Town parks departments and the grounds staff of schools and hospitals need a robotic lawn mower that keeps about a hectare of grass short without a driver. They buy by tender and look after the machines in their own workshops for ten years or so. One person with hand tools must be able to change blades, wheels and batteries. It is a premium product: upkeep and downtime weigh more than the purchase price, but cost still counts.

The mower works outdoors from spring to autumn, in sun, rain and wet clippings, on lawns with banks, humps and stray stones. A buried boundary wire marks the area. The owners already have covered charging stations, which the mower must enter and use by itself.

The maker builds small electric grounds machines, about 400 of this one a year. Its budget has no room for moulds for pieces longer than about 400 mm, and one fitter builds each machine.

| Need | Target or limit |
|---|---|
| Swept area | at least 1,200 m² an hour |
| Speed while mowing | at most 0.5 m/s |
| Run on one charge | 6 h at a mean draw of 130 W |
| Cutting height | 30 to 75 mm, set at the machine's panel |
| Slope | 40 percent |
| Humps | 30 mm high, not scalped at any cutting height |
| Size, to fit the station | 1,350 long, 1,100 wide, 420 mm high |
| Mass, for two people to lift | at most 50 kg |
| Weather | IP44 |
| Safety | EN 50636-2-107; blades at rest within 2 s of a stop, a lift or an overturn |
| Station contacts | grip two upright 15 mm posts, 212 mm apart, 365 mm above ground; 10 A, for a 25.9 V battery |

The designer's answer:

**What the hectare and the bank ask for**

I plan to mow at 0.45 m/s, a little under the limit. 1,200 m² an hour then needs 1,200 / 3,600 / 0.45 = 0.74 m of cut. I take the machine at 45 kg, or 441 N. On a 40 percent bank the weight pulls back with 164 N, and rolling in grass, at a tenth of the load, adds 41 N. Six hours at 130 W is 780 Wh.

**Fitting the cut into the station**

One blade is the simplest cutter. Even at the full 0.5 m/s it must be 667 mm across, and it takes as much length as width. Three blades of 290 mm, the middle one 170 mm ahead, take 460 mm of length and cut 840 mm. With one blade the 1,200 mm machine would grow to about 1,407 mm, too long for the station. Two blades of 341 mm would fit, but would reach the hourly area only at the very speed limit. Three it is. Neighbours overlap by 15 mm, so no strip is left standing on a straight run, and 33 mm separates their tips, enough for a shield round each.

**Two driven wheels behind, casters ahead**

Steered wheels need their own actuator and cannot turn on the spot in a corner. Two rear wheels at different speeds can. Rear drive also gains load when climbing; I estimate 72 percent of the weight there on the level.

The bank needs 205 N x 0.155 m / 2 = 15.9 N m per wheel straight uphill, but up to 20.7 at one wheel when a 50 kg mower drives aslant. A bought 120 W brushless motor with a 50:1 planetary gearbox would give only 0.38 x 50 x 0.9 = 17 N m. At 70:1 it gives 23.9, and 35 at its peak. It can turn the wheel at 43 rpm, or 0.7 m/s, which is more than the mower uses.

A spring-applied brake in the rear end of each motor keeps the mower from creeping on a bank when it is stopped or switched off. It holds 0.4 N m, or 0.4 x 70 = 28 N m at the wheel. It makes the motor 30 mm longer, which leaves 12 mm between the two. The price is that a mower without power can't be pushed, only lifted.

The casters stand 460 mm apart on a milled aluminium beam that rocks 4 degrees each way on a 20 mm pin, so both drive wheels stay on the ground. Each caster stem slides 10 mm in its bearings. Off the ground it drops away from a sensor, and the blades stop. The 4 degrees take up 460 x sin 4° = 32 mm. With 3 it would be 24, and a 30 mm hump under one caster would let the other drop about 6 mm, enough to stop the blades.

**Wheel bearings tucked inside the rim**

The hollow behind the rim's dish lets the bearings reach in under the tyre. Each wheel carries 159 N, taken as 480 N for shocks. Two 6004 bearings have their centres 20 mm apart, and the load acts 40 mm beyond the outer one. That bearing sees 480 x 60 / 20 = 1.44 kN, and driving across the bank, where the free casters hold little, adds 82 x 155 / 20 = 0.64 kN, against a static rating of about 5 kN. A turned aluminium carrier holds them and bolts motor and wheel to the chassis.

The rim is moulded in glass-filled polyamide and the airless tyre in natural rubber. Both are small enough for a mould. One central screw holds the wheel.

**One deck, one actuator**

Three blades with a height drive each would need three actuators that agree. Instead all three hang on one aluminium deck, on four 100 mm links. The actuator's lever is also 100 mm and stands square to the links, so 60 mm of stroke gives 60 mm of height, from 25 to 85 mm, and the actuator's force equals the load. The deck and its lift weigh an estimated 11.8 kg, or 116 N; the actuator gives 500 N. Its screw locks itself, so no brake is needed.

At 55 mm the links lie level, in line with the deck's pins, and the front pair could swing the wrong way. A tie rod on 50 mm arms, square to the links, keeps the pairs together.

The deck hangs in slots and can rise 25 mm. Steel skids outside the outer blades run 13 mm below them. At the lowest cut a 30 mm hump meets a skid 12 mm above ground and lifts the deck 18 mm there.

**Spindles for wet grass and stones**

One motor with belts would put pulleys and belts among the clippings. Each blade gets its own 100 W motor at 3,000 rpm, sealed in a turned aluminium cup that sheds the heat. I take a stone strike as 500 N sideways at the blade. It bends the 12 mm shaft with 500 x 35 = 17.5 N m at the lower bearing, or 103 MPa. Hardened 42CrMo4 yields at about 900 MPa, which leaves a wide margin for notches and harder strikes. The blades are 2 mm stars in hardened stainless steel. Both edges of each point are ground, so they cut either way round.

**Frame and covers at 400 a year**

The front frame is welded from 30 x 30 x 2 mm aluminium tube. The casters push up with about 124 N, up to 567 mm ahead of the front rail bolts when they swing forward in reverse. Over two rails, at three times the load, that is 55 MPa. The rear cross tube's welds, 16 mm from those bolts, leave 6063-T6 a yield strength of about 65 MPa. Their fatigue is still to be worked out, and may ask for thicker rails. A bent 5 mm sheet cradle carries drives, frame and tub.

The shell is far too long for a mould within the budget, the hood at about 415 mm is just too wide, and the tub at 390 mm would take the largest mould there is money for. They are vacuum formed in 3 mm ASA, which stands sunlight, and then routed. That asks for draft and wide radii; the recesses in the shell have 4 mm at the floor and 12 mm at the rim. Brackets and links are laser cut, and round pieces turned.

**A shell that feels**

The shell floats on four rubber mounts. Magnets over two three-axis sensors tell a sideways bump from a lift. At 0.45 m/s the mower brings 0.5 x 45 x 0.45² = 4.6 J. At the motors' full 0.7 m/s it would be 11 J, so the controller keeps to 0.45 m/s on the way home too, which costs only time. After 10 mm the nose meets two rubber buffers, before the wheel arches reach the tyres. Whether they stop the shell in the 3 mm that remain is to be worked out.

**Power and cables**

Two 21 Ah packs in parallel hold 2 x 21 x 25.9 = 1,088 Wh. Their 3.5 Ah cells cost more than cells of 2.5 Ah, but those would hold only 777 Wh, or 5.98 h, with no reserve for ageing. All drives at their peak draw 44 A, more than one pack's 30 A protection allows, so both are needed. At 10 A they take a little over four hours to fill.

Five equal driver boards feed the brushless motors. The stop button opens their relays but leaves their logic alive, so they can brake the blades. The key must not cut that logic while the blades still turn. Turned off, it opens the relays and the drivers' stop line, and a delay relay on the main board feeds the logic for 3 s more. Cables leave the tub through seven sealed sockets, and those to the blade motors hang in loops long enough for the full lift. Two coils at the front sense the boundary wire.

**Building and servicing**

The tub goes into the cradle, then tray, boards, drives, frame, beam, links and deck, then packs, hood, wheels and shell. For service, two knobs, two charging posts and two cable plugs free the shell. Four screws free the hood, which lifts 200 mm with its leads still plugged in. A wheel comes off by one screw, a blade by four.

**Check against the brief**

Two changes asked for below, the runners under the blades and the load sensors at the drive wheels, aren't in the model that follows yet, and hold up its release.

- Swept area: met, 0.84 x 0.45 x 3,600 = 1,361 m² an hour, as long as overlap between passes and turns take no more than 11 percent.
- Mowing speed: met, 0.45 m/s.
- Run: met, 1,088 / 130 = 8.4 h with the packs fully emptied. If the wheel brakes, for which I allow 8 W each, come on top of the 130 W, it is 1,088 / 146 = 7.5 h, which still leaves a fifth for ageing.
- Cutting height: met, 25 to 85 mm, set at the touch screen in the rear face.
- Slope: the torque is enough; grip on wet grass is to be tested. Parked nose down, when some of their load moves to the casters, the drive wheels need a friction above 164 / 295 = 0.56; if they slip, they need a coarser tread or more load. When the mower stands aslant, the weight 208 mm ahead of the axle also swings the nose downhill, with 164 x 208 / 600 = 57 N at each wheel: at worst √(82² + 57²) x 0.155 = 15.5 N m, or 17.2 at 50 kg. The brakes hold 28. Steady driving aslant adds 3.5 for rolling, which makes 20.7 of the rated 23.9 N m at one wheel, and the 35 N m peak is there for turning.
- Humps: not met yet, and to be tested. Where a skid meets a hump, the deck rises clear of it. A narrow hump between the skids, or a ridge that reaches the middle blade before them, rubs on the plastic shields, which end only 4 mm below the blades. Runners as low as the skids must pass under the blades too; their spacing is to be tested, and they come off for a blade change. A 30 mm hump under one caster alone stays within the 32 mm that the beam takes up. Above a 62 mm cut the deck can rise less than 25 mm, but there the skids already clear a 30 mm hump.
- Size: met, about 1,200 x 977 x 379 mm over the posts.
- Mass: to be weighed. I planned with 45 kg, but the estimates run up to 47.5 with the brakes, which leaves 2.5 kg for the runners still to come.
- IP44: to be tested.
- Safety standard and 2 s blade stop: not met yet, and to be tested. The drive wheels have no drop switch; the controller must notice them spinning free. Each needs a sensor that trips when its load goes; its kind is to be worked out. A tilt sensor is planned for overturns; how fast the shorted motors stop the blades must be calculated.
- Station contacts: met, 15 mm posts 212 mm apart, reaching from 356 to 379 mm, with a 15 A fuse for the 10 A. Docking unaided is to be tested.
- Service by one person with hand tools: not fully shown. The screws are in reach, and two more free the packs' strap. Blades and wheels also need the mower raised, and a stand that lets one person do it has yet to be worked out. The front hood screws need a spanner behind the tyres.
- Sun and ten years of use: not shown. Heat in the closed tub and wear of gearboxes, bushes and tyres must be worked out.
- Cost: not costed.

design.py (build123d, millimetres) builds the pieces and their assembly, and ends with product, the parts list, where each made piece names the folder of its shop programs. Its other words: bodies: what moves as one, the first standing still; joins: how the copies of a body hold; joints: a tree, each at 0 in the pose drawn; holds_by: the pair that keeps a setting, or hand, or load; stops: copies that meet at the end of a range; loops: pins that close a linkage; couples: gears, screws, belts and cables; rolls: how it runs on the floor; cables: drawn only; order: each copy with the way it comes from, and how far; show: about six seconds of the product at work; along: threaded on before the wire is fixed; yearly: how many are made in a year; spec: the ratings, loads, sizes and flows of such a product; drives: what moves each axis; tools: tool points with their payload; unit: two parts of one bought reducer or screw. Part 1 of 4:

FILE: design.py
"""Three-blade robotic lawn mower. Origin on the ground under the drive axle; the nose points to -x, its left side to -y."""
import functools
import math

from build123d import *


# ---------------------------------------------------------------- main sizes
AXLE_Z = 155            # drive axle: the tyre's radius
WHEEL_FACE = 366        # outer face of the rim
WALL = 3                # all vacuum-formed covers

# ---------------------------------------------------------------- shell
HEM_Z = 72              # lower edge of the skirt
FOOT_Z = 40             # where the lofts end, below the hem
ARCH_R = 168            # wheel arch about the axle
ARCH_FRONT = -174       # its front edge, at the hem
FLAP_Z = 240            # lower end of the fender flap
POST_AT = (72, 106)     # charging posts
KNOB_AT = (-428, 97)    # shell knobs
STOP_X, DOME_X, STOP_SLOPE = -178, -603, 42
POST_SEAT, KNOB_SEAT, STOP_SEAT, DOME_SEAT = 353, 313, 340, 281     # floors of their recesses
RECESS_FLOOR_R, RECESS_RIM_R = 4, 12        # wide enough for the hot sheet to follow
SHELL_HOLE, DOME_HOLE, STOP_HOLE = 8.5, 16, 22.5
DOME_SCREW_Y = 30

# Lines along the half shell, from the middle out and down, and how far each edge is rounded back (0: a soft curve).
#            crown spine foot channel deck valley inner crest shoulder flank  upper step  lower step  hem
HULL_EDGES = (0,    7,    14,  0,      10,  9,     0,    0,    0,       0,     11, 16,     11, 26,     0)
HULL_ROWS = {   # x: (y, z) of each line
    236: [(0, 342), (17, 342), (70, 341), (135, 339), (170, 336), (184, 330), (193, 320), (200, 304), (207, 283), (214, 250), (222, 205), (225, 190), (235, 125), (238, 110), (246, 40)],
    205: [(0, 360), (17, 360), (70, 359), (135, 358), (182, 356), (199, 349), (209, 339), (216, 321), (223, 295), (230, 255), (237, 205), (240, 190), (248, 125), (251, 110), (258, 40)],
    120: [(0, 360), (17, 360), (70, 359), (140, 358), (202, 358), (226, 347), (238, 338), (243, 320), (247, 295), (251, 255), (257, 205), (260, 190), (268, 125), (271, 110), (278, 40)],
    20: [(0, 360), (17, 360), (70, 359), (145, 358), (214, 358), (260, 335), (272, 329), (279, 316), (284, 295), (290, 255), (296, 205), (299, 190), (307, 125), (310, 110), (318, 40)],
    -90: [(0, 359), (15, 359), (70, 356), (145, 354), (225, 355), (286, 323), (299, 320), (309, 314), (317, 297), (326, 250), (334, 200), (340, 186), (346, 120), (350, 108), (356, 40)],
    -190: [(0, 357), (13, 357), (65, 348), (143, 347), (230, 350), (289, 323), (304, 320), (325, 319), (340, 311), (353, 252), (366, 198), (382, 183), (390, 116), (397, 109), (401, 40)],
    -280: [(0, 356), (12, 356), (60, 338), (137, 338), (231, 346), (279, 324), (303, 327), (348, 331), (379, 324), (394, 260), (408, 211), (445, 198), (458, 131), (484, 127), (489, 40)],
    -400: [(0, 350), (12, 350), (59, 326), (132, 326), (224, 340), (258, 321), (290, 336), (348, 342), (404, 328), (417, 262), (427, 209), (450, 199), (466, 131), (488, 127), (493, 40)],
    -510: [(0, 325), (12, 325), (60, 308), (128, 310), (211, 327), (243, 311), (275, 336), (335, 345), (402, 323), (421, 253), (430, 204), (445, 196), (461, 126), (476, 121), (482, 40)],
    -610: [(0, 296), (14, 296), (70, 284), (129, 287), (192, 305), (219, 295), (255, 326), (316, 338), (388, 312), (414, 242), (425, 196), (431, 185), (444, 117), (454, 109), (460, 40)],
    -700: [(0, 290), (14, 289), (86, 260), (125, 260), (164, 273), (186, 269), (231, 304), (293, 322), (363, 297), (392, 227), (402, 187), (405, 173), (415, 105), (421, 93), (425, 40)],
    -780: [(0, 249), (13, 248), (82, 222), (105, 220), (126, 224), (143, 224), (200, 266), (270, 293), (331, 268), (359, 207), (372, 172), (374, 157), (383, 92), (384, 78), (387, 40)],
}
NOSE_ROWS = [   # (x, y, z) of each line where it runs down the nose
    [(-836, 0, 200), (-835, 13, 200), (-823, 63, 190), (-819, 80, 188), (-816, 95, 189), (-815, 110, 189), (-846, 170, 217), (-856, 246, 247), (-851, 297, 229), (-841, 330, 178), (-833, 345, 151), (-830, 348, 139), (-814, 364, 86), (-811, 366, 73), (-802, 375, 40)],
    [(-848, 0, 168), (-847, 13, 168), (-837, 56, 160), (-834, 72, 158), (-831, 85, 158), (-834, 99, 157), (-900, 149, 158), (-926, 229, 168), (-904, 279, 158), (-882, 312, 127), (-866, 327, 113), (-861, 331, 105), (-833, 353, 70), (-828, 357, 62), (-814, 367, 40)],
    [(-851, 0, 104), (-850, 13, 104), (-841, 53, 102), (-838, 70, 102), (-835, 83, 102), (-839, 97, 100), (-912, 143, 97), (-942, 226, 98), (-917, 280, 95), (-896, 309, 83), (-879, 323, 77), (-873, 327, 73), (-843, 348, 56), (-837, 352, 52), (-821, 363, 40)],
    [(-854, 0, 40), (-853, 13, 40), (-844, 52, 40), (-841, 69, 40), (-838, 82, 40), (-842, 95, 40), (-916, 141, 40), (-946, 226, 40), (-922, 282, 40), (-901, 309, 40), (-885, 322, 40), (-879, 326, 40), (-850, 345, 40), (-843, 349, 40), (-826, 360, 40)],
]
# Fender: rows across the tyre (y; reach to the front, the top and the rear), and the radius of its outer edge.
FENDER_ROWS = [(215, 226, 191, 179), (260, 215, 186, 178), (305, 204, 182, 177), (345, 192, 178, 177), (364, 185, 176, 176)]
FENDER_EDGE, FENDER_LEAN = 12, 0.04
FENDER_ROOT, ROOT_DIP = 10, 0.8         # radius between fender and hull
ROOT_START, ROOT_SPANS = (194, 270, 42), [(35, 200), (-200, -75)]
# Rear edge of the half shell, seen from above, from the middle to the flap's corner.
TAIL_EDGE = [(213, 0), (211, 120), (186, 196), (141, 246), (141, 420)]
STOP_OUTLINE = [(-232, 0), (-226, 44), (-175, 50), (-136, 24), (-131, 0)]     # half of the shield-shaped bezel


def blend(points, parts):
    """Points along the smooth curve that the given ones steer; it starts and ends on them."""
    p = [points[0] * 2 - points[1], *points, points[-1] * 2 - points[-2]]
    out = []
    for k in range((len(points) - 1) * parts + 1):
        i = min(k // parts, len(points) - 2)
        t = k / parts - i
        out.append((p[i] * (1 - t) ** 3 + p[i + 1] * (3 * t ** 3 - 6 * t * t + 4) + p[i + 2] * (3 * t + 3 * t * t - 3 * t ** 3 + 1) + p[i + 3] * t ** 3) / 6)
    return out


def section(points, span):
    """A closed section: smooth curves through the points, span steps each, and a straight line back."""
    last = len(points) - 1
    way = lambda k: (points[min(k + 1, last)] - points[max(k - 1, 0)]) / (2 if 0 < k < last else 1)
    curves = [Edge.make_spline(points[k:k + span + 1], [way(k), way(k + span)], parameters=list(range(span + 1)), scale=False) for k in range(0, last, span)]
    return Wire([*curves, Edge.make_line(points[-1], points[0])])


@functools.cache
def hull_net():
    """The shell's outer surface as rows of points, from hem to hem and from tail to nose."""
    rows = [[Vector(x, y, z) for y, z in row] for x, row in HULL_ROWS.items()] + [[Vector(p) for p in row] for row in NOSE_ROWS]
    sections = []
    for row in rows:
        half = []
        for j, (p, back) in enumerate(zip(row, HULL_EDGES)):
            toward = lambda q: p + (q - p) * min(back / (q - p).length, 0.42)
            half += [toward(row[j - 1]), p, toward(row[j + 1])] if back else [p]
        sections.append(blend([Vector(p.X, -p.Y, p.Z) for p in half[:0:-1]] + half, 2))
    return list(zip(*(blend(line, 3) for line in zip(*sections))))


@functools.cache
def hull(inset):
    """Deck, spine, lobes and stepped skirts as one loft, moved in by inset."""
    net = hull_net()
    last_i, last_j = len(net) - 1, len(net[0]) - 1
    wires = []
    for i, row in enumerate(net):
        points = []
        for j, p in enumerate(row):
            a, b = min(max(i, 1), last_i - 1), min(max(j, 1), last_j - 1)
            p -= (net[a][b + 1] - net[a][b - 1]).cross(net[a + 1][b] - net[a - 1][b]).normalized() * inset
            on_floor = i == last_i or j in (0, last_j)
            points.append(Vector(row[j].X + inset if i == 0 else p.X, p.Y, FOOT_Z - inset if on_floor else p.Z))
        wires.append(section(points, 12))
    return Solid.make_loft(wires)


@functools.cache
def fender(inset):
    """The right fender: arches from the deck's side out to a rounded edge."""
    y, *reach = FENDER_ROWS[-1]
    edge = FENDER_EDGE - inset
    rows = [(r[0], *(v - inset for v in r[1:])) for r in FENDER_ROWS]
    rows = [tuple(u + (v - u) * k / 6 for u, v in zip(a, b)) for a, b in zip(rows, rows[1:]) for k in range(6)]
    rows += [(y + edge * math.sin(t), *(v - FENDER_EDGE + edge * math.cos(t) for v in reach)) for t in map(math.radians, range(0, 91, 18))]
    rows.append((y + edge, *(v - FENDER_EDGE - 3 for v in reach)))
    wires = []
    for y, front, top, rear in rows:
        arch = [((front if t > 90 else rear) * math.cos(math.radians(t)), AXLE_Z + top * math.sin(math.radians(t))) for t in range(15, 166, 15)]
        legs = [(AXLE_Z, 0), (115, 2), (75, 4), (FOOT_Z - 5 - inset, 6)]
        outline = [(rear + out, z) for z, out in legs[::-1]] + arch + [(-front - out, z) for z, out in legs]
        points = [Vector(x, y + (AXLE_Z + ARCH_R - z) * FENDER_LEAN, z) for x, z in outline]
        wires.append(section(points, len(points) - 1))
    return Solid.make_loft(wires)


def stop_outline(grow):
    with BuildSketch() as outline:
        Polygon(*STOP_OUTLINE, *[(x, -y) for x, y in STOP_OUTLINE[-2:0:-1]], align=None)
        fillet(outline.vertices(), 16)
        if grow:
            offset(amount=grow)
    return outline.sketch.face()


def recesses(inset):
    """Flat-bottomed recesses for the posts, knobs, antenna dome and stop button, as the forming tool gives them."""
    cuts = []
    for x, y, z, floor, slope, deep in [(POST_AT[0], s * POST_AT[1], POST_SEAT, 20, 35, 14) for s in (1, -1)] + \
            [(KNOB_AT[0], s * KNOB_AT[1], KNOB_SEAT, 20, 35, 22) for s in (1, -1)] + [(DOME_X, 0, DOME_SEAT, 49, 40, 52)]:
        r = floor + inset * math.tan(math.radians(slope / 2))
        cuts.append(Solid.make_cone(r, r + deep / math.tan(math.radians(slope)), deep, Plane((x, y, z - inset))))
    grow = 2 + inset * math.tan(math.radians(STOP_SLOPE / 2))
    cuts.append(Solid.make_loft([Pos(0, 0, STOP_SEAT - inset + rise) * stop_outline(grow + rise / math.tan(math.radians(STOP_SLOPE))).outer_wire() for rise in (0, 26)], ruled=True))
    return [cut.fillet(RECESS_FLOOR_R + inset, cut.faces().sort_by(Axis.Z)[0].edges()) for cut in cuts]


@functools.cache
def root_track():
    """A ball rolls along the crease between hull and fender, from the tail to the front: its centre, and the ways to the two surfaces."""
    skins, ball, track = (hull(0).shell(), fender(0).shell()), Vector(ROOT_START), []
    while ball.X > 0 or ball.Z > AXLE_Z:
        for _ in range(4):
            a, b = [skin.closest_points(ball)[0] - ball for skin in skins]
            off_a, off_b, a, b = a.length - FENDER_ROOT, b.length - FENDER_ROOT, a.normalized(), b.normalized()
            ball += (a * (off_a - a.dot(b) * off_b) + b * (off_b - a.dot(b) * off_a)) / (1 - a.dot(b) ** 2)
        track.append((ball, a, b))
        ball += b.cross(a).normalized() * 10
    return track


def fender_root(inset):
    """The radius in that crease, behind and before the fender's top, where the two run together. Its edges dip just under both surfaces."""
    r, strips = FENDER_ROOT + inset + ROOT_DIP, []
    for x0, x1 in ROOT_SPANS:
        wires = []
        for ball, a, b in root_track():
            if x0 < ball.X < x1:
                middle = (a + b).normalized()
                arc = Edge.make_three_point_arc(ball + a * r, ball + middle * r, ball + b * r)
                buried = [ball + way * (r + 4) for way in (b, middle / middle.dot(a), a)]
                wires.append(Wire([arc, *Wire.make_polygon([arc @ 1, *buried, arc @ 0], close=False).edges()]))
        strips.append(Solid.make_loft(wires))
    return strips


@functools.cache
def half_body(inset):
    """The right half of the solid that the shell covers."""
    with BuildPart() as body:
        add(hull(inset))
        add([cut for cut in recesses(inset) if cut.center().Y > -1], mode=Mode.SUBTRACT)
        fillet([e for e in body.edges(Select.NEW) if hull(inset).shell().distance_to(e @ 0.5) < 0.01], RECESS_RIM_R - inset)
        add(fender(inset))
        add(fender_root(inset))
        split(bisect_by=Plane.ZX)
    return body.part


def both_halves(half):
    with BuildPart() as whole:
        add([half, half.mirror(Plane.XZ)], clean=False)
    return whole.part


def shell_body(inset):
    return both_halves(half_body(inset))


def tail_outline():
    """All that lies behind the shell's rear edge, seen from above."""
    with BuildSketch() as tail:
        half = TAIL_EDGE + [(300, TAIL_EDGE[-1][1])]
        Polygon(*[(x, -y) for x, y in half[:0:-1]], *half, align=None)
        fillet([v for v in tail.vertices() if abs(v.Y) < 390], 30)
    return tail.sketch


def arch_outline():
    """The wheel arch, seen from the side; it runs on behind the tyre, under the flap."""
    flap_x = math.sqrt(ARCH_R ** 2 - (FLAP_Z - AXLE_Z) ** 2)
    with BuildSketch(Plane.XZ) as arch:
        with BuildLine():
            Polyline((-ARCH_R, AXLE_Z), (ARCH_FRONT, HEM_Z), (ARCH_FRONT, 0), (300, 0), (300, FLAP_Z), (flap_x, FLAP_Z))
            RadiusArc((flap_x, FLAP_Z), (-ARCH_R, AXLE_Z), -ARCH_R)
        make_face()
    return arch.sketch


SHELL_HOLES = [(POST_AT[0], s * POST_AT[1], POST_SEAT, SHELL_HOLE) for s in (1, -1)] + [(KNOB_AT[0], s * KNOB_AT[1], KNOB_SEAT, SHELL_HOLE) for s in (1, -1)] + \
    [(DOME_X, 0, DOME_SEAT, DOME_HOLE), (STOP_X, 0, STOP_SEAT, STOP_HOLE)] + [(DOME_X, s * DOME_SCREW_Y, DOME_SEAT, 4) for s in (1, -1)]


@functools.cache
def make_shell():
    with BuildPart() as trim:
        Box(3000, 2000, 2 * HEM_Z)
        extrude(arch_outline(), 600, both=True)
        extrude(tail_outline(), 400, dir=(0, 0, 1))
    with BuildPart() as shell:
        add(half_body(0))
        add([half_body(WALL), trim.part], mode=Mode.SUBTRACT, clean=False)
        add([Solid.make_cylinder(d / 2, 2 * WALL, Plane((x, y, z - 1.5 * WALL))) for x, y, z, d in SHELL_HOLES], mode=Mode.SUBTRACT, clean=False)
    return both_halves(shell.part)


# ---------------------------------------------------------------- rear housing
HOOD_HEM, HOOD_SIDE_HEM, HOOD_REAR_HEM = 180, 208, 197      # lower edge: at the corners, beside the wheels, under the screen
HOOD_TOP = 326
HOOD_HALF, HOOD_FOOT = 208, 170         # half width of the lower band, and the height at which the blocks' widths are given
HOOD_DRAFT = 2.5
HOOD_BAND = [(-156, 160), (251, 160), (241, 258), (206, 263), (172, 292), (148, 322), (30, 322), (-150, 286)]      # side views, (x, z)
HOOD_CAP = [(-146, 160), (237, 160), (228, 258), (196, 341), (140, 341), (112, HOOD_TOP), (28, HOOD_TOP), (-140, 292)]
HOOD_CAP_HALF = 194
HOOD_PAD = [(222, 160), (261, 160), (257, 222), (225, 222)]
PAD_FROM, PAD_TO = 150, 201
CONSOLE_FOOT, CONSOLE_LEAN, CONSOLE_RISE, CONSOLE_HALF = (246, 246), 22, 106, 120       # the screen's face: lower edge, lean, length up the slope
SCREEN_UP, WINDOW = 52, (124, 72)       # middle of the screen up that face, and the hood's opening
LOCK_AT, LOCK_HOLE = (78, -5), 20.5     # the main switch, from the middle of the screen, and the way for its body
HOOD_SCREWS = [(219, 203), (-110, 217)]         # (x, z) on each side
RAIN_PINS = [(150, 40), (150, 62)]      # y, and the distance up the sloping rear face
RAIN_PAD, RAIN_PAD_TOP, RAIN_PAD_RISE = (100, 176), 77, 1       # the low pad that they stand on: from and to in y, its end up the face, its height
HOOD_GLANDS = [(-75, 118), (75, 118)]   # y, and the distance down the sloping top; for the charging leads

TUB_FLOOR, TUB_RIM = 72, 245
TUB_HALF, TUB_DRAFT = 195, 3            # half width at the rim
TUB_SIDE = [(-142.5, TUB_RIM + 20), (-133, TUB_FLOOR), (112, TUB_FLOOR), (160, 98), (196, 176), (230, 194), (233.5, TUB_RIM + 20)]
TUB_RIB = [(100, TUB_FLOOR + 5), (116, TUB_FLOOR), (164, 94), (198, 168), (190, 180), (100, 180)]
TUB_RIB_Y, TUB_RIB_HALF = (-135, -45, 45, 135), 17
GEARBOX_PORT = 75
LOOM_Z = 150            # sockets in the front wall, and the y of each
LOOMS = dict(zip(("left blade", "left sensors", "shell", "middle blade", "lift", "right sensors", "right blade"), range(-153, 154, 51)))
TRAY_STUDS = [(x, y) for x in (-25, 20) for y in (-160, 160)]
STUD_HOLE, STUD_SINK = 5.5, 10          # countersunk from inside for an O-ring
VENT_Z = 190


def block(side, y0, y1, z, draft, radius, inset):
    """A rounded block from its side view. Its flanks stand at y0 and y1 at height z, and lean in upward by draft. inset moves all faces in."""
    with BuildPart() as body:
        with BuildSketch(Plane.XZ) as view:
            Polygon(*side, align=None)
            if inset:
                offset(amount=-inset, kind=Kind.INTERSECTION)
            if hollow := [v for v in view.vertices() if is_hollow(side, v)]:
                fillet(hollow, 30 + inset)
        extrude(amount=400, both=True)
        for y, way in ((y0, 1), (y1, -1)):
            inward = Vector(0, way * math.cos(math.radians(draft)), -math.sin(math.radians(draft)))
            split(bisect_by=Plane(Vector(0, y, z) + inward * inset, z_dir=inward))
        sharp = [e for e in body.edges() if not is_smooth(body.part, e)]
        fillet(sharp, radius - inset)
    return body.part


def is_hollow(side, vertex):
    """Whether the corner of that outline which is nearest to the vertex turns inward."""
    k = min(range(len(side)), key=lambda i: math.dist(side[i], (vertex.X, vertex.Y)))
    turn = lambda i: (Vector(side[i]) - Vector(side[i - 1])).cross(Vector(side[(i + 1) % len(side)]) - Vector(side[i])).Z
    return turn(k) * sum(Vector(side[i - 1]).cross(Vector(side[i])).Z for i in range(len(side))) < 0


def is_smooth(part, edge):
    a, b = [f.normal_at(edge @ 0.5) for f in part.faces() if any(edge.is_same(e) for e in f.edges())]
    return a.get_angle(b) < 1


def on(plane, point):
    """That plane, with its origin moved to a point given in it."""
    return Plane(plane.from_local_coords(point), x_dir=plane.x_dir, z_dir=plane.z_dir)


def slope_plane(foot, lean):
    """The plane of a rear face that leans forward from foot (x, z): its x runs along +y, its y up the slope, its z outward."""
    t = math.radians(lean)
    return Plane((foot[0], 0, foot[1]), x_dir=(0, 1, 0), z_dir=(math.cos(t), 0, math.sin(t)))


def flank_plane(x, z, side):
    """The hood's flank at that place, z outward."""
    t = math.radians(HOOD_DRAFT)
    return Plane((x, side * (HOOD_HALF - (z - HOOD_FOOT) * math.tan(t)), z), x_dir=(1, 0, 0), z_dir=(0, side * math.cos(t), math.sin(t)))


def wall_plane(y, z=LOOM_Z):
    """The tub's front wall at that place, z outward."""
    (x1, z1), (x0, z0) = TUB_SIDE[:2]
    return Plane((x0 + (x1 - x0) * (z - z0) / (z1 - z0), y, z), x_dir=(0, 1, 0), z_dir=(z0 - z1, 0, x1 - x0))


CONSOLE = slope_plane(CONSOLE_FOOT, CONSOLE_LEAN)
SCREEN = on(CONSOLE, (0, SCREEN_UP))
REAR_FACE = slope_plane(HOOD_CAP[2], math.degrees(math.atan2(HOOD_CAP[2][0] - HOOD_CAP[3][0], HOOD_CAP[3][1] - HOOD_CAP[2][1])))
RAIN_FACE = REAR_FACE.offset(RAIN_PAD_RISE)
HOOD_SLOPE = Plane((HOOD_CAP[6][0], 0, HOOD_CAP[6][1]), x_dir=(0, 1, 0), z_dir=(HOOD_CAP[7][1] - HOOD_CAP[6][1], 0, HOOD_CAP[6][0] - HOOD_CAP[7][0]))
BEZEL_SCREWS = [(u, v) for u in (-88, 88) for v in (-30, 20)]


@functools.cache
def hood_body(inset):
    top = CONSOLE.from_local_coords((0, CONSOLE_RISE))
    console = [(150, 160), (CONSOLE_FOOT[0] + 3, 160), CONSOLE_FOOT, (top.X, top.Z), (157, top.Z)]
    with BuildPart() as body:
        add(block(HOOD_BAND, -HOOD_HALF, HOOD_HALF, HOOD_FOOT, HOOD_DRAFT, 7, inset))
        add(block(HOOD_CAP, -HOOD_CAP_HALF, HOOD_CAP_HALF, HOOD_FOOT, 3, 9, inset))
        add(block(console, -CONSOLE_HALF - 6, CONSOLE_HALF + 6, HOOD_FOOT, 3, 8, inset))
        add([block(HOOD_PAD, y0, y1, HOOD_FOOT, 3, 6, inset) for y0, y1 in ((PAD_FROM, PAD_TO), (-PAD_TO, -PAD_FROM))])
        pad = [RAIN_FACE.from_local_coords((0, v, w)) for v, w in ((-10, 0), (RAIN_PAD_TOP, 0), (RAIN_PAD_TOP, -30), (-10, -30))]
        add(block([(p.X, p.Z) for p in pad], *RAIN_PAD, HOOD_TOP, 3, 5, inset))
    return body.part


HOOD_SIDE_CUT = [(-200, 160), (-200, HOOD_SIDE_HEM), (70, HOOD_SIDE_HEM), (190, 160)]       # side view
HOOD_REAR_CUT = [(-150, 160), (-112, HOOD_REAR_HEM), (112, HOOD_REAR_HEM), (150, 160)]      # rear view
HOOD_HOLES = [(flank_plane(x, z, s), 7) for x, z in HOOD_SCREWS for s in (1, -1)] + [(on(RAIN_FACE, p), 5.5) for p in RAIN_PINS] + \
    [(on(SCREEN, p), 3.5) for p in BEZEL_SCREWS] + [(on(SCREEN, LOCK_AT), LOCK_HOLE)] + \
    [(Plane((POST_AT[0], s * POST_AT[1], HOOD_TOP)), 8.5) for s in (1, -1)] + [(on(HOOD_SLOPE, p), 12.5) for p in HOOD_GLANDS]


def hood_side_cut():
    with BuildSketch(Plane.XZ) as side:
        Polygon(*HOOD_SIDE_CUT, align=None)
        fillet(side.vertices().sort_by(Axis.X)[-2], 60)
    return side.sketch


def hood_rear_cut():
    with BuildSketch(Plane.YZ.offset(200)) as rear:
        Polygon(*HOOD_REAR_CUT, align=None)
        fillet(rear.vertices().group_by(Axis.Y)[-1], 20)
    return rear.sketch


@functools.cache
def make_hood():
    with BuildPart() as hood:
        add(hood_body(0))
        add(hood_body(WALL), mode=Mode.SUBTRACT)
        Box(1000, 1000, 2 * HOOD_HEM, mode=Mode.SUBTRACT)
        extrude(hood_side_cut(), 300, both=True, mode=Mode.SUBTRACT)
        extrude(hood_rear_cut(), 100, dir=(1, 0, 0), mode=Mode.SUBTRACT)
        with BuildSketch(SCREEN):
            RectangleRounded(*WINDOW, 6)
        extrude(amount=6, both=True, mode=Mode.SUBTRACT)
        for plane, d in HOOD_HOLES:
            with Locations(plane):
                Cylinder(d / 2, 10, mode=Mode.SUBTRACT)
    return hood.part


@functools.cache
def tub_body(inset):
    with BuildPart() as body:
        add(block(TUB_SIDE, -TUB_HALF, TUB_HALF, TUB_RIM, -TUB_DRAFT, 9, inset))
        add([block([(x, z + 0.5) for x, z in TUB_RIB], y - TUB_RIB_HALF, y + TUB_RIB_HALF, 130, -TUB_DRAFT, 6, inset) for y in TUB_RIB_Y])
    return body.part


VENT = wall_plane(0, VENT_Z)
TUB_HOLES = [(wall_plane(y), 16.5) for y in LOOMS.values()] + [(VENT, 12.5)]


@functools.cache
def make_tub():
    with BuildPart() as tub:
        add(tub_body(0))
        add(tub_body(WALL), mode=Mode.SUBTRACT)
        split(bisect_by=Plane.XY.offset(TUB_RIM), keep=Keep.BOTTOM)
        with Locations((0, 0, AXLE_Z)):
            Cylinder(GEARBOX_PORT / 2, 500, rotation=(90, 0, 0), mode=Mode.SUBTRACT)
        for plane, d in TUB_HOLES:
            with Locations(plane):
                Cylinder(d / 2, 10, mode=Mode.SUBTRACT)
        with Locations([(x, y, TUB_FLOOR + WALL) for x, y in TRAY_STUDS]):
            CounterSinkHole(STUD_HOLE / 2, STUD_SINK / 2, 2 * WALL, 90)
    return tub.part


# ---------------------------------------------------------------- drive wheel (axis z, outward; z = 0 is the rim's outer face)
RIM_R, RIM_LIP = 109, 4
RIM_DEPTH, RIM_WIDTH = 62, 126          # the dish, and the barrel behind it
RIM_BACK = -79                          # face that bears on the hub
BARREL_R = (104.5, 103.3)               # outside, at the lip and at the inner end
RIM_BEAD = [(0, -50), (2.5, -50), (2.5, -53), (0, -60)]     # (rise, z): the tyre rides up its ramp, and its shoulder keeps the tyre on
DISH = [(101, 0), (100, -23), (20, -RIM_DEPTH)]
RIM_RIBS, RIB_FORK = 20, 84             # fine ribs on the dish; each forks at this radius
DRIVE_PINS, DRIVE_PIN_R, DRIVE_PIN_D = 4, 22, 8
AXLE_D, AXLE_SPIGOT, RIM_WEB = 20, 12, 3.4
TYRE_GRIP, TYRE_LUG = 1.5, (10, 20)     # stretch a side; width and depth of the lugs that carry the torque
TYRE_R, TYRE_WIDTH, KNOB_HIGH = 155, 132, 5
TYRE_KNOBS, TYRE_ROWS, TYRE_WEBS = 40, 9, 20
TYRE_RING = [(133, -1), (133.6, -0.2), (135, -0.2), (135.6, -1)]        # fine rib round the sidewall


def turned(points, rounds=None):
    """The outline (radius, z), turned about z; rounds gives the radius at some of its corners, by their number."""
    with BuildPart(mode=Mode.PRIVATE) as piece:
        with BuildSketch(Plane.XZ) as outline:
            Polygon(*points, align=None)
            for k, radius in (rounds or {}).items():
                fillet(outline.vertices().sort_by_distance(points[k])[0], radius)
        revolve(axis=Axis.Z)
    return piece.part


def tyre_lugs(play):
    """They lie in notches of the barrel's inner end, one under each of the tyre's webs."""
    half, top = TYRE_LUG[0] / 2 + play, TYRE_LUG[1] - RIM_WIDTH + play
    with BuildPart(mode=Mode.PRIVATE) as lug:
        with BuildSketch(Plane.YZ.offset(BARREL_R[1] - 4)):
            Polygon((-half - 0.5, -TYRE_WIDTH - 1), (half + 0.5, -TYRE_WIDTH - 1), (half, top), (-half, top), align=None)
        extrude(amount=7, dir=(1, 0, 0))
    return [Rot(0, 0, k * 360 / TYRE_WEBS) * lug.part for k in range(TYRE_WEBS)]


@functools.cache
def rim_dish():
    """The hollow in front of the wheel, with its forked ribs."""
    bowl = lambda up, wider: turned([(0, 6), (DISH[0][0] + wider, 6), *[(r + wider * (r > 50), z + up) for r, z in DISH], (0, up - RIM_DEPTH)], {3: 5})
    with BuildPart() as ribs:
        with BuildSketch(Plane.XY.offset(-70)):
            with PolarLocations(0, RIM_RIBS):
                Polygon((23, -0.6), (RIB_FORK, -0.6), (95, -4.6), (95, -3.3), (RIB_FORK + 2, 0), (95, 3.3), (95, 4.6), (RIB_FORK, 0.6), (23, 0.6), align=None)
        extrude(amount=60, dir=(0, 0, 1))
        add(bowl(1.2, 0.2), mode=Mode.SUBTRACT)
    return bowl(0, 0) - ribs.part


@functools.cache
def rim_room():
    """The hollow behind the dish, round the hub and its ribs"""
    floor = -RIM_DEPTH - RIM_WEB
    with BuildPart() as room:
        add(turned([(0, -RIM_WIDTH - 2), (BARREL_R[1] - 2, -RIM_WIDTH - 2), (BARREL_R[1] - 3, DISH[1][1] - RIM_WEB), (20, floor), (0, floor)], {2: 1}))
        with BuildPart(mode=Mode.PRIVATE) as hub:
            add(turned([(0, RIM_BACK), (12.4, RIM_BACK), (12.8, -50), (0, -50)]))
            with PolarLocations(DRIVE_PIN_R, DRIVE_PINS):
                add(turned([(0, RIM_BACK), (6.3, RIM_BACK), (6.7, -50), (0, -50)]))
            with BuildPart(mode=Mode.PRIVATE) as rib:
                with BuildSketch(Plane.YZ.offset(11)):
                    Polygon((-0.7, RIM_BACK + 2), (0.7, RIM_BACK + 2), (1.25, -20), (-1.25, -20), align=None)
                extrude(amount=92, dir=(1, 0, 0))
            with PolarLocations(0, 2 * DRIVE_PINS):
                add(rib.part)
        add(hub.part, mode=Mode.SUBTRACT)
        add(turned([(0, RIM_BACK - 1), (AXLE_D / 2 + 0.25, RIM_BACK - 1), (AXLE_D / 2 + 0.1, floor), (0, floor)]))
        with PolarLocations(DRIVE_PIN_R, DRIVE_PINS):
            add(turned([(0, RIM_BACK - 1), (DRIVE_PIN_D / 2 + 0.2, RIM_BACK - 1), (DRIVE_PIN_D / 2 + 0.07, floor), (0, floor)]))
        with Locations((0, 0, -RIM_DEPTH - 2)):
            Cylinder(AXLE_SPIGOT / 2 + 0.15, 6)
        add(tyre_lugs(0.2))
    return room.part


def bead(less=0):
    """The bead's outline on the tapered barrel, or on a bore that is so much smaller."""
    taper = (BARREL_R[0] - BARREL_R[1]) / (RIM_WIDTH - RIM_LIP)
    return [(BARREL_R[0] + taper * (z + RIM_LIP) + rise - less, z) for rise, z in RIM_BEAD]


def rim_blank():
    return turned([(0, 0), (RIM_R, 0), (RIM_R, -RIM_LIP), (BARREL_R[0], -RIM_LIP), *bead(), (BARREL_R[1], -RIM_WIDTH), (0, -RIM_WIDTH)], {1: 1.5})


@functools.cache
def make_rim():
    with BuildPart() as rim:
        add(rim_blank())
        add(rim_dish(), mode=Mode.SUBTRACT)
        add(rim_room(), mode=Mode.SUBTRACT)
    return rim.part


def tyre_carcass():
    r = TYRE_R - KNOB_HIGH
    return turned([(0, -RIM_LIP), (RIM_R + 0.5, -RIM_LIP), (RIM_R + 2, -1), *TYRE_RING, (r - 9, -1), (r, -6), (r, -TYRE_WIDTH), (0, -TYRE_WIDTH)], {3 + len(TYRE_RING): 10})


def tread():
    """The blocks of the tread, in staggered rows."""
    with BuildPart(mode=Mode.PRIVATE) as knob:
        with BuildSketch(Plane.YZ.offset(TYRE_R - KNOB_HIGH - 1)):
            Rectangle(13, 11)
        extrude(amount=KNOB_HIGH + 1, taper=22)
    pitch = (TYRE_WIDTH - 20) / (TYRE_ROWS - 1)
    return [Pos(0, 0, -13 - row * pitch) * Rot(0, 0, (k + row % 2 / 2) * 360 / TYRE_KNOBS) * knob.part for row in range(TYRE_ROWS) for k in range(TYRE_KNOBS)]


def tyre_bore():
    """Smaller than the rim's barrel, over which it is stretched, with a groove for the bead"""
    with BuildPart() as bore:
        add(turned([(0, -TYRE_WIDTH), (BARREL_R[1] - TYRE_GRIP, -TYRE_WIDTH), *bead(TYRE_GRIP)[::-1], (BARREL_R[0] - TYRE_GRIP, 1 - RIM_LIP), (0, 1 - RIM_LIP)]))
        add(tyre_lugs(0), mode=Mode.SUBTRACT)
    return bore.part


def tyre_cells():
    """They are open to the inner side"""
    with BuildPart() as room:
        add(turned([(106.5, -TYRE_WIDTH - 1), (144, -TYRE_WIDTH - 1), (142, -7), (109, -7)], {2: 4, 3: 3}))
        with PolarLocations(125, TYRE_WEBS):
            Box(50, 4, 2 * TYRE_WIDTH + 10, mode=Mode.SUBTRACT)
    return room.part


@functools.cache
def make_tyre():
    with BuildPart() as tyre:
        add(tyre_carcass())
        add([tyre_bore(), tyre_cells()], mode=Mode.SUBTRACT)
        add(tread(), clean=False)
    return tyre.part


# ---------------------------------------------------------------- round pieces and standard parts
TAP_DRILL = {3: 2.5, 4: 3.3, 5: 4.2, 6: 5.0, 8: 6.8, 12: 10.2}
PITCH = {3: 0.5, 4: 0.7, 5: 0.8, 6: 1, 8: 1.25, 12: 1.75}
BUSH_OVER = 0.04        # polymer bushes are sold this much larger than their H7 seats
CLIP_SCREW = 10         # from a cable to the screw of its clip
SOCKET_BACK, SOCKET_NOSE, PLUG_Z = -12, (7, 17), (9, 55)        # along the axis of a loom's socket and plug
PLUG_TAIL, SPLITTER_TAIL, LEAD_SPREAD = 11, 14, 3       # a splitter plug is moulded round its leads, which leave it side by side on this radius


def chamfered(points):
    """An outline (radius, z) in which a corner with a third number is chamfered by that much."""
    out = []
    for k, p in enumerate(points):
        cut = lambda q: tuple(a + (b - a) * p[2] / math.dist(p[:2], q[:2]) for a, b in zip(p[:2], q))
        out += [cut(points[k - 1]), cut(points[(k + 1) % len(points)])] if len(p) > 2 else [p]
    return out


def half_section(points):
    with BuildSketch(Plane.XZ, mode=Mode.PRIVATE) as outline:
        Polygon(*chamfered(points), align=None)
    return outline.sketch


def ring_outline(bore, d, length, edge=0.3):
    return [(bore / 2, 0, edge), (d / 2, 0, edge), (d / 2, length, edge), (bore / 2, length, edge)]


def lathe_piece(points):
    with BuildPart() as piece:
        revolve(half_section(points), Axis.Z)
    return piece.part


def drilled_depth(d, depth):
    return depth + 3 * PITCH[d]


def tapped(d, depth):
    """A blind tapped hole, down from z = 0, with the tap drill's run-on and point."""
    r, deep = TAP_DRILL[d] / 2, drilled_depth(d, depth)
    return turned([(0, 0), (0, -deep - 0.6 * r), (r, -deep), (r, -depth), (d / 2, -depth), (d / 2, 0)])


def circle_of(radius, count, start=0):
    return [(radius * math.cos(t), radius * math.sin(t)) for t in (math.radians(start + 360 * k / count) for k in range(count))]


def keyway(width, length, floor, z):
    """The room of a parallel key (DIN 6885) on the +x side of a shaft along z; floor: its distance from the axis."""
    with BuildPart(mode=Mode.PRIVATE) as room:
        with BuildSketch(Plane.YZ.offset(floor)):
            with Locations((0, z)):
                SlotOverall(length, width, rotation=90)
        extrude(amount=10)
    return room.part


def make_key(width, length, play=0.02):
    with BuildPart() as key:
        with BuildSketch(Plane.YZ):
            SlotOverall(length - 5 * play, width - play, rotation=90)
        extrude(amount=width)
    return key.part


def make_screw(kind, d, length):
    """ISO 4762 cap screws, ISO 7380 button heads and pan-head tapping screws."""
    r = d / 2
    if kind == "cap":
        head, high, key = {4: (3.5, 4, 3), 5: (4.25, 5, 4), 8: (6.5, 8, 6), 12: (9, 12, 10)}[d]
        top = [(head, 0), (head, high, high / 10), (0, high)]
    elif kind == "button":
        head, high, key = {3: (2.85, 1.65, 2), 5: (4.75, 2.75, 3), 8: (7, 4.4, 5)}[d]
        top = [(head, 0), (head, 0.15 * high), (0.9 * head, 0.4 * high), (0.7 * head, 0.72 * high), (0.62 * key, high), (0, high)]
    else:
        head, high, key = 0.95 * d, 0.83 * d, 0.6 * d
        top = [(head, 0), (head, 0.58 * high), (0.65 * head, high), (0, high)]
    tip = [(0.2 * r, -length), (r, 0.8 * d - length)] if kind == "tapping" else [(r, -length, min(0.12 * d, 0.6))]
    with BuildPart() as screw:
        revolve(half_section([(0, -length), *tip, (r, 0), *top]), Axis.Z)
        with BuildSketch(Plane.XY.offset(high)):
            RegularPolygon(key / 2, 6, major_radius=False)
        extrude(amount=-0.55 * high, mode=Mode.SUBTRACT)
    return screw.part


def make_hex_screw(d, length, flats, high):
    with BuildPart() as screw:
        revolve(half_section([(0, -length), (d / 2, -length, 0.6), (d / 2, 0), (0, 0)]), Axis.Z)
        with BuildSketch():
            RegularPolygon(flats / 2, 6, major_radius=False)
        extrude(amount=high)
    return screw.part


def make_stud(length):
    """A self-clinching M5 stud; its flush head seals the hole."""
    return lathe_piece([(0, 0), (2.5, 0), (2.5, length, 0.6), (0, length)])


def make_nut(d, flats, high, collar=0.0):
    with BuildPart() as nut:
        with BuildSketch():
            RegularPolygon(flats / 2, 6, major_radius=False)
        extrude(amount=high)
        if collar:
            revolve(half_section([(0, high), (0.47 * flats, high), (0.4 * flats, high + collar), (0, high + collar)]), Axis.Z)
        Cylinder(d / 2, 60, mode=Mode.SUBTRACT)
    return nut.part


def make_locknut(d):
    return make_nut(d, *{4: (7, 3.2, 1.8), 5: (8, 4.7, 1.5), 8: (13, 6.8, 2.4), 12: (18, 10.8, 3.6)}[d])


def make_flange_nut():
    """DIN 6923 M8."""
    with BuildPart() as nut:
        add(make_nut(8, 13, 8))
        revolve(half_section([(4, 0), (8.95, 0), (8.95, 1.2), (6, 2.5), (4, 2.5)]), Axis.Z)
    return nut.part


def make_washer(bore, d, thick):
    return lathe_piece([(bore / 2, 0), (d / 2, 0), (d / 2, thick), (bore / 2, thick)])


def make_bearing(bore, d, width, balls=False):
    """Inner and outer ring of a sealed ball bearing."""
    split_r = bore / 2 + 0.16 * (d - bore)
    race = lambda r, half: [(r, width / 2 - half), (r + 2, width / 2 - half), (r + 2, width / 2 + half), (r, width / 2 + half)] if balls else []
    return (lathe_piece([(bore / 2, 0, 0.5), (split_r, 0), *race(split_r, 2), (split_r, width), (bore / 2, width, 0.5)]),
            lathe_piece([(split_r + 0.3, 0), (d / 2, 0, 0.5), (d / 2, width, 0.5), (split_r + 0.3, width), *race(split_r + 0.3, 2.05)[::-1]]))


def make_shaft_seal(bore, d):
    """DIN 3760 lip seal, 7 wide; its lip is drawn 0.2 into the shaft."""
    r = bore / 2
    return lathe_piece([(r + 0.8, 7), (r - 0.2, 2.5), (r + 1, 1), (r + 2, 1), (r + 2, 5.5), (d / 2 - 1.5, 5.5), (d / 2 - 1.5, 0), (d / 2, 0, 0.5), (d / 2, 7)])


def make_bush(bore, d, length, flange, thick):
    """A flanged bush; the flange lies above z = 0."""
    return lathe_piece([(bore / 2, -length), (d / 2, -length, 0.3), (d / 2, 0), (flange / 2, 0), (flange / 2, thick), (bore / 2, thick, 0.4)])


def make_o_ring(bore, cord):
    with BuildPart() as ring:
        Torus((bore + cord) / 2, cord / 2)
    return ring.part


def make_p_clip(d):
    """Holds a cable of that diameter, which runs along x above the origin; its screw stands to +y."""
    r = d / 2 + 1
    with BuildPart() as clip:
        with BuildSketch(Plane.YZ):
            with Locations((0, r)):
                Circle(r)
            Rectangle(CLIP_SCREW + 5, 2, align=(Align.MIN, Align.MIN))
            with Locations((0, r)):
                Circle(d / 2 + 0.05, mode=Mode.SUBTRACT)
        extrude(amount=5, both=True)
        with Locations((0, CLIP_SCREW)):
            Cylinder(1.85, 6, mode=Mode.SUBTRACT)
    return clip.part


def make_clip(groove, d, thick, mouth):
    """A retaining ring, open toward +x."""
    with BuildPart() as clip:
        with BuildSketch():
            Circle(d / 2)
            Circle(groove / 2, mode=Mode.SUBTRACT)
            Rectangle(d, mouth, align=(Align.MIN, Align.CENTER), mode=Mode.SUBTRACT)
        extrude(amount=thick)
    return clip.part


def make_gland():
    d, flats, cap, high, bore = 12, 15, 16.7, 22, 7
    with BuildPart() as gland:
        revolve(half_section([(0, -8), (d / 2, -8), (d / 2, 0), (d / 2 - 0.4, 5.5), (cap / 2, 5.5), (cap / 2, high - 5), (d / 2 - 0.4, high), (0, high)]), Axis.Z)
        with BuildSketch():
            RegularPolygon(flats / 2, 6, major_radius=False)
        extrude(amount=3.5)
        Cylinder(bore / 2, 60, mode=Mode.SUBTRACT)
    return gland.part


def make_socket():
    """It goes into the wall from inside, with its lead already on; an O-ring lies in its flange. z = 0 is the wall's outer face."""
    neck, tip = SOCKET_NOSE
    with BuildPart() as socket:
        revolve(half_section([(0, SOCKET_BACK), (7, SOCKET_BACK, 1), (7, -WALL), (8, -WALL), (8, neck, 0.5), (6, neck), (6, tip, 0.5), (0, tip)]), Axis.Z)
        with BuildSketch(Plane.XY.offset(-WALL)):
            RegularPolygon(10, 6, major_radius=False)
        extrude(amount=-4)
    return socket.part


def make_plug(tail):
    """Screwed onto that socket's nose."""
    mouth, tip = PLUG_Z[0], SOCKET_NOSE[1]
    return lathe_piece([(6, mouth), (8.5, mouth, 0.5), (8.5, tip + 5, 0.5), (7.5, tip + 5), (7.5, PLUG_Z[1] - 10), (tail / 2, PLUG_Z[1]), (0, PLUG_Z[1]), (0, tip), (6, tip)])


def make_vent():
    with BuildPart() as vent:
        revolve(half_section([(0, -10), (6, -10, 0.5), (6, 0), (7.8, 0), (7.8, 7, 1), (0, 7)]), Axis.Z)
        with BuildSketch():
            RegularPolygon(8, 6, major_radius=False)
        extrude(amount=3.5)
    return vent.part


def sheet_strip(points, t, radius):
    """The section of a bent strip of thickness t, from the points of its middle line; radius is the inner one."""
    with BuildSketch(mode=Mode.PRIVATE) as strip:
        with BuildLine():
            FilletPolyline(*points, radius=radius + t / 2)
            offset(amount=t / 2, side=Side.BOTH)
        make_face()
        for end, before in ((points[0], points[1]), (points[-1], points[-2])):
            way = (Vector(end) - Vector(before)).normalized()
            with Locations(Vector(end) + way * t):
                Rectangle(2 * t, 2 * t, rotation=math.degrees(math.atan2(way.Y, way.X)), mode=Mode.SUBTRACT)
    return strip.sketch


CRADLE_T, CRADLE_BEND, CRADLE_HALF = 5, 8, 201
CRADLE_FLOOR = TUB_FLOOR - CRADLE_T
CRADLE_X = (-130, 168)
CRADLE_SIDE = [(CRADLE_X[0], 60), (CRADLE_X[1], 60), (CRADLE_X[1], 84), (190, 98), (192, 136), (180, 146), (198, 182), (232, 188), (232, 226), (-124, 226), (-138, 204), (-252, 204),
               (-252, 166), (-175, 160), (CRADLE_X[0], 112)]
GEARBOX_D, GEARBOX_PILOT, GEARBOX_SCREWS = 70, 50, circle_of(31, 4)
CARRIER_SCREWS = circle_of(43, 4, 45)
CLINCH_HOLE, STANDOFF_HOLE = 6.4, 4.2

TUBE, TUBE_WALL = 30, 2                 # square aluminium tube of the frame
RAIL_Y, RAIL_Z = CRADLE_HALF - CRADLE_T - TUBE / 2, 185
RAIL_X = (-747, -160)
RAIL_BOLTS = (-174, -236)
CROSS_X = (-205, KNOB_AT[0])
CROSS_LENGTH = 2 * RAIL_Y - TUBE
FRONT_X, FRONT_Z = RAIL_X[0] + TUBE / 2, RAIL_Z - TUBE
BOLT_HOLE, KEY_HOLE = 9, 15             # an M8 screw bears on one wall, and comes in through the other
PIVOT_D, SLEEVE_LENGTH, SLEEVE_D = 20, 36, (25, 20)
PIVOT_SLEEVE, STOP_SLEEVE = ring_outline(PIVOT_D + 0.1, SLEEVE_D[0], SLEEVE_LENGTH, 0.5), ring_outline(12.5, SLEEVE_D[1], SLEEVE_LENGTH, 0.5)
BEAM_STOP_Y, COIL_Y, COIL_SCREW = 38, 85, 33
# Cable clips on the front cross tube: y, above or below it, the cable's diameter
CABLE_CLIPS = {"middle blade": (17, 1, 6.5), "radio": (-51, 1, 4.5), "left drop": (-146, 1, 4.5), "right drop": (146, 1, 4.5), "left coil": (-COIL_Y, -1, 4.5), "right coil": (COIL_Y, -1, 4.5)}


def make_cradle():
    """Carries the tub, the wheel drives and the frame."""
    mid = CRADLE_HALF - CRADLE_T / 2
    with BuildPart() as cradle:
        extrude(Plane.YZ * sheet_strip([(-mid, 240), (-mid, CRADLE_FLOOR + CRADLE_T / 2), (mid, CRADLE_FLOOR + CRADLE_T / 2), (mid, 240)], CRADLE_T, CRADLE_BEND), 260, both=True)
        with BuildSketch(Plane.XZ) as side:
            Polygon(*CRADLE_SIDE, align=None)
            fillet([v for v in side.vertices() if v.Y > 90], 8)
            with Locations((0, AXLE_Z)):
                Circle(GEARBOX_D / 2 + 0.25, mode=Mode.SUBTRACT)
            with Locations([(x, AXLE_Z + z) for x, z in CARRIER_SCREWS]):
                Circle(CLINCH_HOLE / 2, mode=Mode.SUBTRACT)
            with Locations([(x, RAIL_Z) for x in RAIL_BOLTS]):
                Circle(BOLT_HOLE / 2, mode=Mode.SUBTRACT)
        extrude(amount=220, both=True, mode=Mode.INTERSECT)
        with BuildSketch(Plane.XY.offset(CRADLE_FLOOR)):
            with Locations((CRADLE_X[1], 0)):
                RectangleRounded(170, 290, 25)
            with Locations((-35, -72), (-35, 72)):
                RectangleRounded(120, 100, 15)
            with Locations(TRAY_STUDS):
                Circle(2.75)
        extrude(amount=CRADLE_T, mode=Mode.SUBTRACT)
        with Locations([flank_plane(x, z, s) for x, z in HOOD_SCREWS for s in (1, -1)]):
            Cylinder(2.5, 30, mode=Mode.SUBTRACT)
    return cradle.part


RAIL_LENGTH = RAIL_X[1] - RAIL_X[0]
ROCKER_X = (-385, -680)                 # pivots of the rear and the front links
# Holes in the tubes, each along its own x: (x, the wall's outward direction, diameter)
RAIL_HOLES = [(x - RAIL_X[0], (0, s * way, 0), d) for xs, s in ((RAIL_BOLTS, 1), (ROCKER_X, -1)) for x in xs for way, d in ((1, BOLT_HOLE), (-1, KEY_HOLE))]
CROSS_HOLES = [(CROSS_LENGTH / 2 + s * KNOB_AT[1], (0, 0, way), d) for s in (-1, 1) for way, d in ((1, BOLT_HOLE), (-1, KEY_HOLE))] + \
    [(CROSS_LENGTH / 2 + y - math.copysign(CLIP_SCREW, y), (0, 0, way), 2.8) for y, way, _ in CABLE_CLIPS.values()]
FRONT_LENGTH = 2 * RAIL_Y + TUBE
FRONT_HOLES = [(FRONT_LENGTH / 2 + y, (0, way, 0), d) for y, d in zip((0, BEAM_STOP_Y), SLEEVE_D) for way in (1, -1)] + \
    [(FRONT_LENGTH / 2 + s * COIL_Y + u, (0, 0, 1), 2.8) for s in (-1, 1) for u in (-COIL_SCREW, COIL_SCREW)]


def frame_tube(length, holes, wide=TUBE):
    with BuildPart() as tube:
        with BuildSketch(Plane.YZ):
            Rectangle(wide, TUBE)
            Rectangle(wide - 2 * TUBE_WALL, TUBE - 2 * TUBE_WALL, mode=Mode.SUBTRACT)
        extrude(amount=length)
        for x, way, d in holes:
            with Locations(Plane(Vector(x, 0, 0) + Vector(way) * TUBE / 2, z_dir=way)):
                Cylinder(d / 2, 3 * TUBE_WALL, mode=Mode.SUBTRACT)
    return tube.part


def make_rail():
    return frame_tube(RAIL_LENGTH, RAIL_HOLES)


def make_cross_tube():
    return frame_tube(CROSS_LENGTH, CROSS_HOLES)


def make_front_tube():
    return frame_tube(FRONT_LENGTH, FRONT_HOLES)


def make_pivot_sleeve():
    return lathe_piece(PIVOT_SLEEVE)


def make_stop_sleeve():
    return lathe_piece(STOP_SLEEVE)


# ---------------------------------------------------------------- wheel drive (axis z, outward; z = 0 is the cradle's outer face)
CARRIER_FLANGE = 9
WHEEL_BEARING, WHEEL_BEARING_Z = (AXLE_D, 42, 12), (32, 52)         # 6004-2RS
CIRCLIP_GROOVE = (44.5, 64, 65.85)      # DIN 472: diameter, and its two sides
CARRIER_BORE, AXLE_SEAT = WHEEL_BEARING[1] - 0.01, AXLE_D + 0.01     # M7 and k5
HUB_FACE, RIM_FLOOR = WHEEL_FACE + RIM_BACK - CRADLE_HALF, WHEEL_FACE - RIM_DEPTH - CRADLE_HALF
CARRIER = [(GEARBOX_PILOT / 2 + 0.01, 0, 0.5), (50, 0, 0.5), (50, CARRIER_FLANGE, 0.5), (26, CARRIER_FLANGE), (26, 76, 1), (CARRIER_BORE / 2, 76, 1),
           (CARRIER_BORE / 2, CIRCLIP_GROOVE[2]), (CIRCLIP_GROOVE[0] / 2, CIRCLIP_GROOVE[2]), (CIRCLIP_GROOVE[0] / 2, CIRCLIP_GROOVE[1]), (CARRIER_BORE / 2, CIRCLIP_GROOVE[1]),
           (CARRIER_BORE / 2, WHEEL_BEARING_Z[0]), (17, WHEEL_BEARING_Z[0]), (17, 3.5), (GEARBOX_PILOT / 2 + 0.01, 3.5)]

# The axle ends short of the rim, so that the wheel's screw clamps rim, hub and bearings at any tolerance; its disc spring keeps 1 kN on them as the plastic settles.
AXLE_END, AXLE_SHOULDER = RIM_FLOOR - 1, RIM_FLOOR - RIM_WEB - 0.8
AXLE = [(0, 30), (8.01, 30), (8.01, 5, 0.5), (13, 5, 0.5), (13, WHEEL_BEARING_Z[0], 0.3), (AXLE_SEAT / 2, WHEEL_BEARING_Z[0]), (AXLE_SEAT / 2, AXLE_SHOULDER, 1),
        (AXLE_SPIGOT / 2, AXLE_SHOULDER), (AXLE_SPIGOT / 2, AXLE_END, 0.3), (0, AXLE_END)]
AXLE_KEY, GEARBOX_KEY = (6, 16, 6.5, 76), (5, 18, 5, 17)        # width, length, floor, middle
SOCKET_SLOT = (GEARBOX_KEY[0], 28, 7, 13)       # open at the end, for the gearbox's key
AXLE_THREAD = 18
HUB = [(AXLE_D / 2 + 0.02, 65, 0.5), (15, 65, 1), (15, 78), (29, 78, 0.5), (29, HUB_FACE, 0.5), (AXLE_D / 2 + 0.02, HUB_FACE, 0.5)]
HUB_KEYWAY = 12.8
INNER_SPACER, OUTER_SPACER = ring_outline(20.2, 26, 8), ring_outline(36, 41.9, 8)


def make_bearing_carrier():
    with BuildPart() as carrier:
        revolve(half_section(CARRIER), Axis.Z)
        with Locations(GEARBOX_SCREWS + CARRIER_SCREWS):
            Cylinder(2.75, 2 * CARRIER_FLANGE + 2, mode=Mode.SUBTRACT)
    return carrier.part


def make_axle():
    """Its socket takes the gearbox's keyed shaft."""
    with BuildPart() as axle:
        revolve(half_section(AXLE), Axis.Z)
        add(keyway(*AXLE_KEY), mode=Mode.SUBTRACT)
        add(keyway(*SOCKET_SLOT), mode=Mode.SUBTRACT)
        with Locations((0, 0, AXLE_END)):
            add(tapped(8, AXLE_THREAD), mode=Mode.SUBTRACT)
    return axle.part


def make_wheel_hub():
    with BuildPart() as hub:
        revolve(half_section(HUB), Axis.Z)
        Box(HUB_KEYWAY, AXLE_KEY[0], 200, align=(Align.MIN, Align.CENTER, Align.CENTER), mode=Mode.SUBTRACT)
        with Locations(circle_of(DRIVE_PIN_R, DRIVE_PINS)):
            Cylinder(DRIVE_PIN_D / 2 - 0.01, 200, mode=Mode.SUBTRACT)
    return hub.part


def make_inner_spacer():
    return lathe_piece(INNER_SPACER)


def make_outer_spacer():
    return lathe_piece(OUTER_SPACER)


def make_gearmotor():
    """Gearbox case, output, motor and rotor of the wheel's gearmotor. The brake sits in the motor's rear end."""
    r, pilot = GEARBOX_D / 2, GEARBOX_PILOT / 2
    with BuildPart() as case:
        revolve(half_section([(27, -85), (r, -85, 2), (r, 0), (pilot, 0), (pilot, 3, 0.5), (8.05, 3), (8.05, -20), (27, -20)]), Axis.Z)
        with Locations(GEARBOX_SCREWS):
            Cylinder(2.5, 26, mode=Mode.SUBTRACT)
    with BuildPart() as output:
        revolve(half_section([(0, -35), (6.5, -35), (6.5, -50), (26, -50), (26, -20.2), (8, -20.2), (8, 28, 0.8), (0, 28)]), Axis.Z)
        add(keyway(GEARBOX_KEY[0] - 0.02, *GEARBOX_KEY[1:]), mode=Mode.SUBTRACT)       # P9: the key sits tight
    motor = lathe_piece([(0, -195), (30, -195, 3), (30, -85), (4.05, -85), (4.05, -97), (15.5, -97), (15.5, -147), (4.05, -147), (4.05, -188), (0, -188)])
    rotor = lathe_piece([(0, -187), (4, -187), (4, -146.8), (15, -146.8), (15, -97.2), (4, -97.2), (4, -75), (6, -75), (6, -35.5), (0, -35.5)])
    return case.part, output.part, motor, rotor


def make_grommet():
    """In the tub's wall, round the gearbox; z = 0 is the wall's outer face."""
    r, port = GEARBOX_D / 2, GEARBOX_PORT / 2
    return lathe_piece([(r - 0.4, -WALL - 1.5), (port + 3, -WALL - 1.5), (port + 3, -WALL), (port, -WALL), (port, 0), (port + 3, 0), (port + 3, 1.5), (r - 0.4, 1.5)])


# ---------------------------------------------------------------- cutting deck and its lift
CUT_LOW, CUT_HIGH, CUT_NOW = 25, 85, 30         # cutting heights
BLADE_D, BLADE_T = 290, 2
BLADES = [(-385, -275), (-555, 0), (-385, 275)]         # 840 of cut
DECK_UP, DECK_T, DECK_FLANGE = 38, 3, 24        # the deck's underside above the blades
DECK_Z = CUT_NOW + DECK_UP
DECK_PLAN = [(-262, 250), (-275, 250), (-345, 328), (-425, 328), (-599, 135), (-612, 135)]
LINK, LINK_T, LINK_Y, LINK_EYE = 100, 4, 126, 10        # length of links and levers; inner face of a link; seat of its bush
LINK_TILT = math.degrees(math.asin(((CUT_LOW + CUT_HIGH) / 2 - CUT_NOW) / LINK))
LINK_REACH, LINK_DROP = LINK * math.cos(math.radians(LINK_TILT)), LINK * math.sin(math.radians(LINK_TILT))
DECK_PINS = [(x + LINK_REACH, RAIL_Z - LINK_DROP) for x in ROCKER_X]
HANGER_X, HANGER_SPAN = (DECK_PINS[0][0] + DECK_PINS[1][0]) / 2, ROCKER_X[0] - ROCKER_X[1]
HANGER_HIGH, HANGER_Y = DECK_PINS[0][1] - DECK_Z - DECK_T, LINK_Y - 1.2
HANGER_WEB, HANGER_TABS, HANGER_TAB = 42, (-65, 65), 20         # height between the ears; tabs that locate it in the deck for welding
DECK_FLOAT = 25         # the deck hangs in slots, and a hump lifts it so far
FRONT_SLOT, FRONT_SLOT_IN = 11, 0.5     # the rear slots locate it; the front ones are wider and set inward, so that either end can rise alone
BAR_W, SKID_HALF, SKID_Y = 20, 63, 431          # two bars cross the deck, before and behind the side spindles, and carry a skid at each end
BAR_X, BAR_LENGTH = (BLADES[0][0] - SKID_HALF, BLADES[0][0] + SKID_HALF), 2 * SKID_Y + BAR_W
BAR_HOLES = [(BAR_LENGTH / 2 + s * SKID_Y, (0, 0, way), 8.5) for s in (-1, 1) for way in (1, -1)]
SKID_D, SKID_BEND, SKID_UNDER, SKID_HIGH, SKID_THREAD = 8, 25, 9, 92, 54        # its middle line runs SKID_UNDER below the blades
SKID_SLEEVE = ring_outline(8.2, 14, TUBE - 2 * TUBE_WALL - 0.3)     # stands inside the bar, and takes the squeeze of the skid's nuts
TIE_ARM, TIE_T = 50, 3          # a rod ties the two rockers at this radius, square to the links, so that the front follows through the level position
ROCKER_D, ROCKER_BORE, ROCKER_LENGTH, ROCKER_SEAT = 20, 15, CROSS_LENGTH - 4.6, (16, 16)      # the seat of a bush: diameter, depth
ROCKER_TUBE = [(ROCKER_SEAT[0] / 2, 0, 0.5), (ROCKER_D / 2, 0), (ROCKER_D / 2, ROCKER_LENGTH), (ROCKER_SEAT[0] / 2, ROCKER_LENGTH, 0.5), (ROCKER_SEAT[0] / 2, ROCKER_LENGTH - ROCKER_SEAT[1]),
               (ROCKER_BORE / 2, ROCKER_LENGTH - ROCKER_SEAT[1]), (ROCKER_BORE / 2, ROCKER_SEAT[1]), (ROCKER_SEAT[0] / 2, ROCKER_SEAT[1])]
ROCKER_AXLE, ROCKER_THREAD = [(0, 0), (6, 0, 0.5), (6, CROSS_LENGTH, 0.5), (0, CROSS_LENGTH)], 20
LEVER_TIP = (ROCKER_X[0] + LINK_DROP, RAIL_Z + LINK_REACH)
TIE_PINS = [(x + LINK_DROP * TIE_ARM / LINK, RAIL_Z + LINK_REACH * TIE_ARM / LINK) for x in ROCKER_X]
ANCHOR = (-190, LEVER_TIP[1])
ACTUATOR_Y, FORK_GAP, LUG_T = 60, 19, 4
LEVER_Y = ACTUATOR_Y - FORK_GAP / 2 - LUG_T       # outer face of the left lever
PIN_D, CLIP_GROOVE = 8, (6, 0.8)
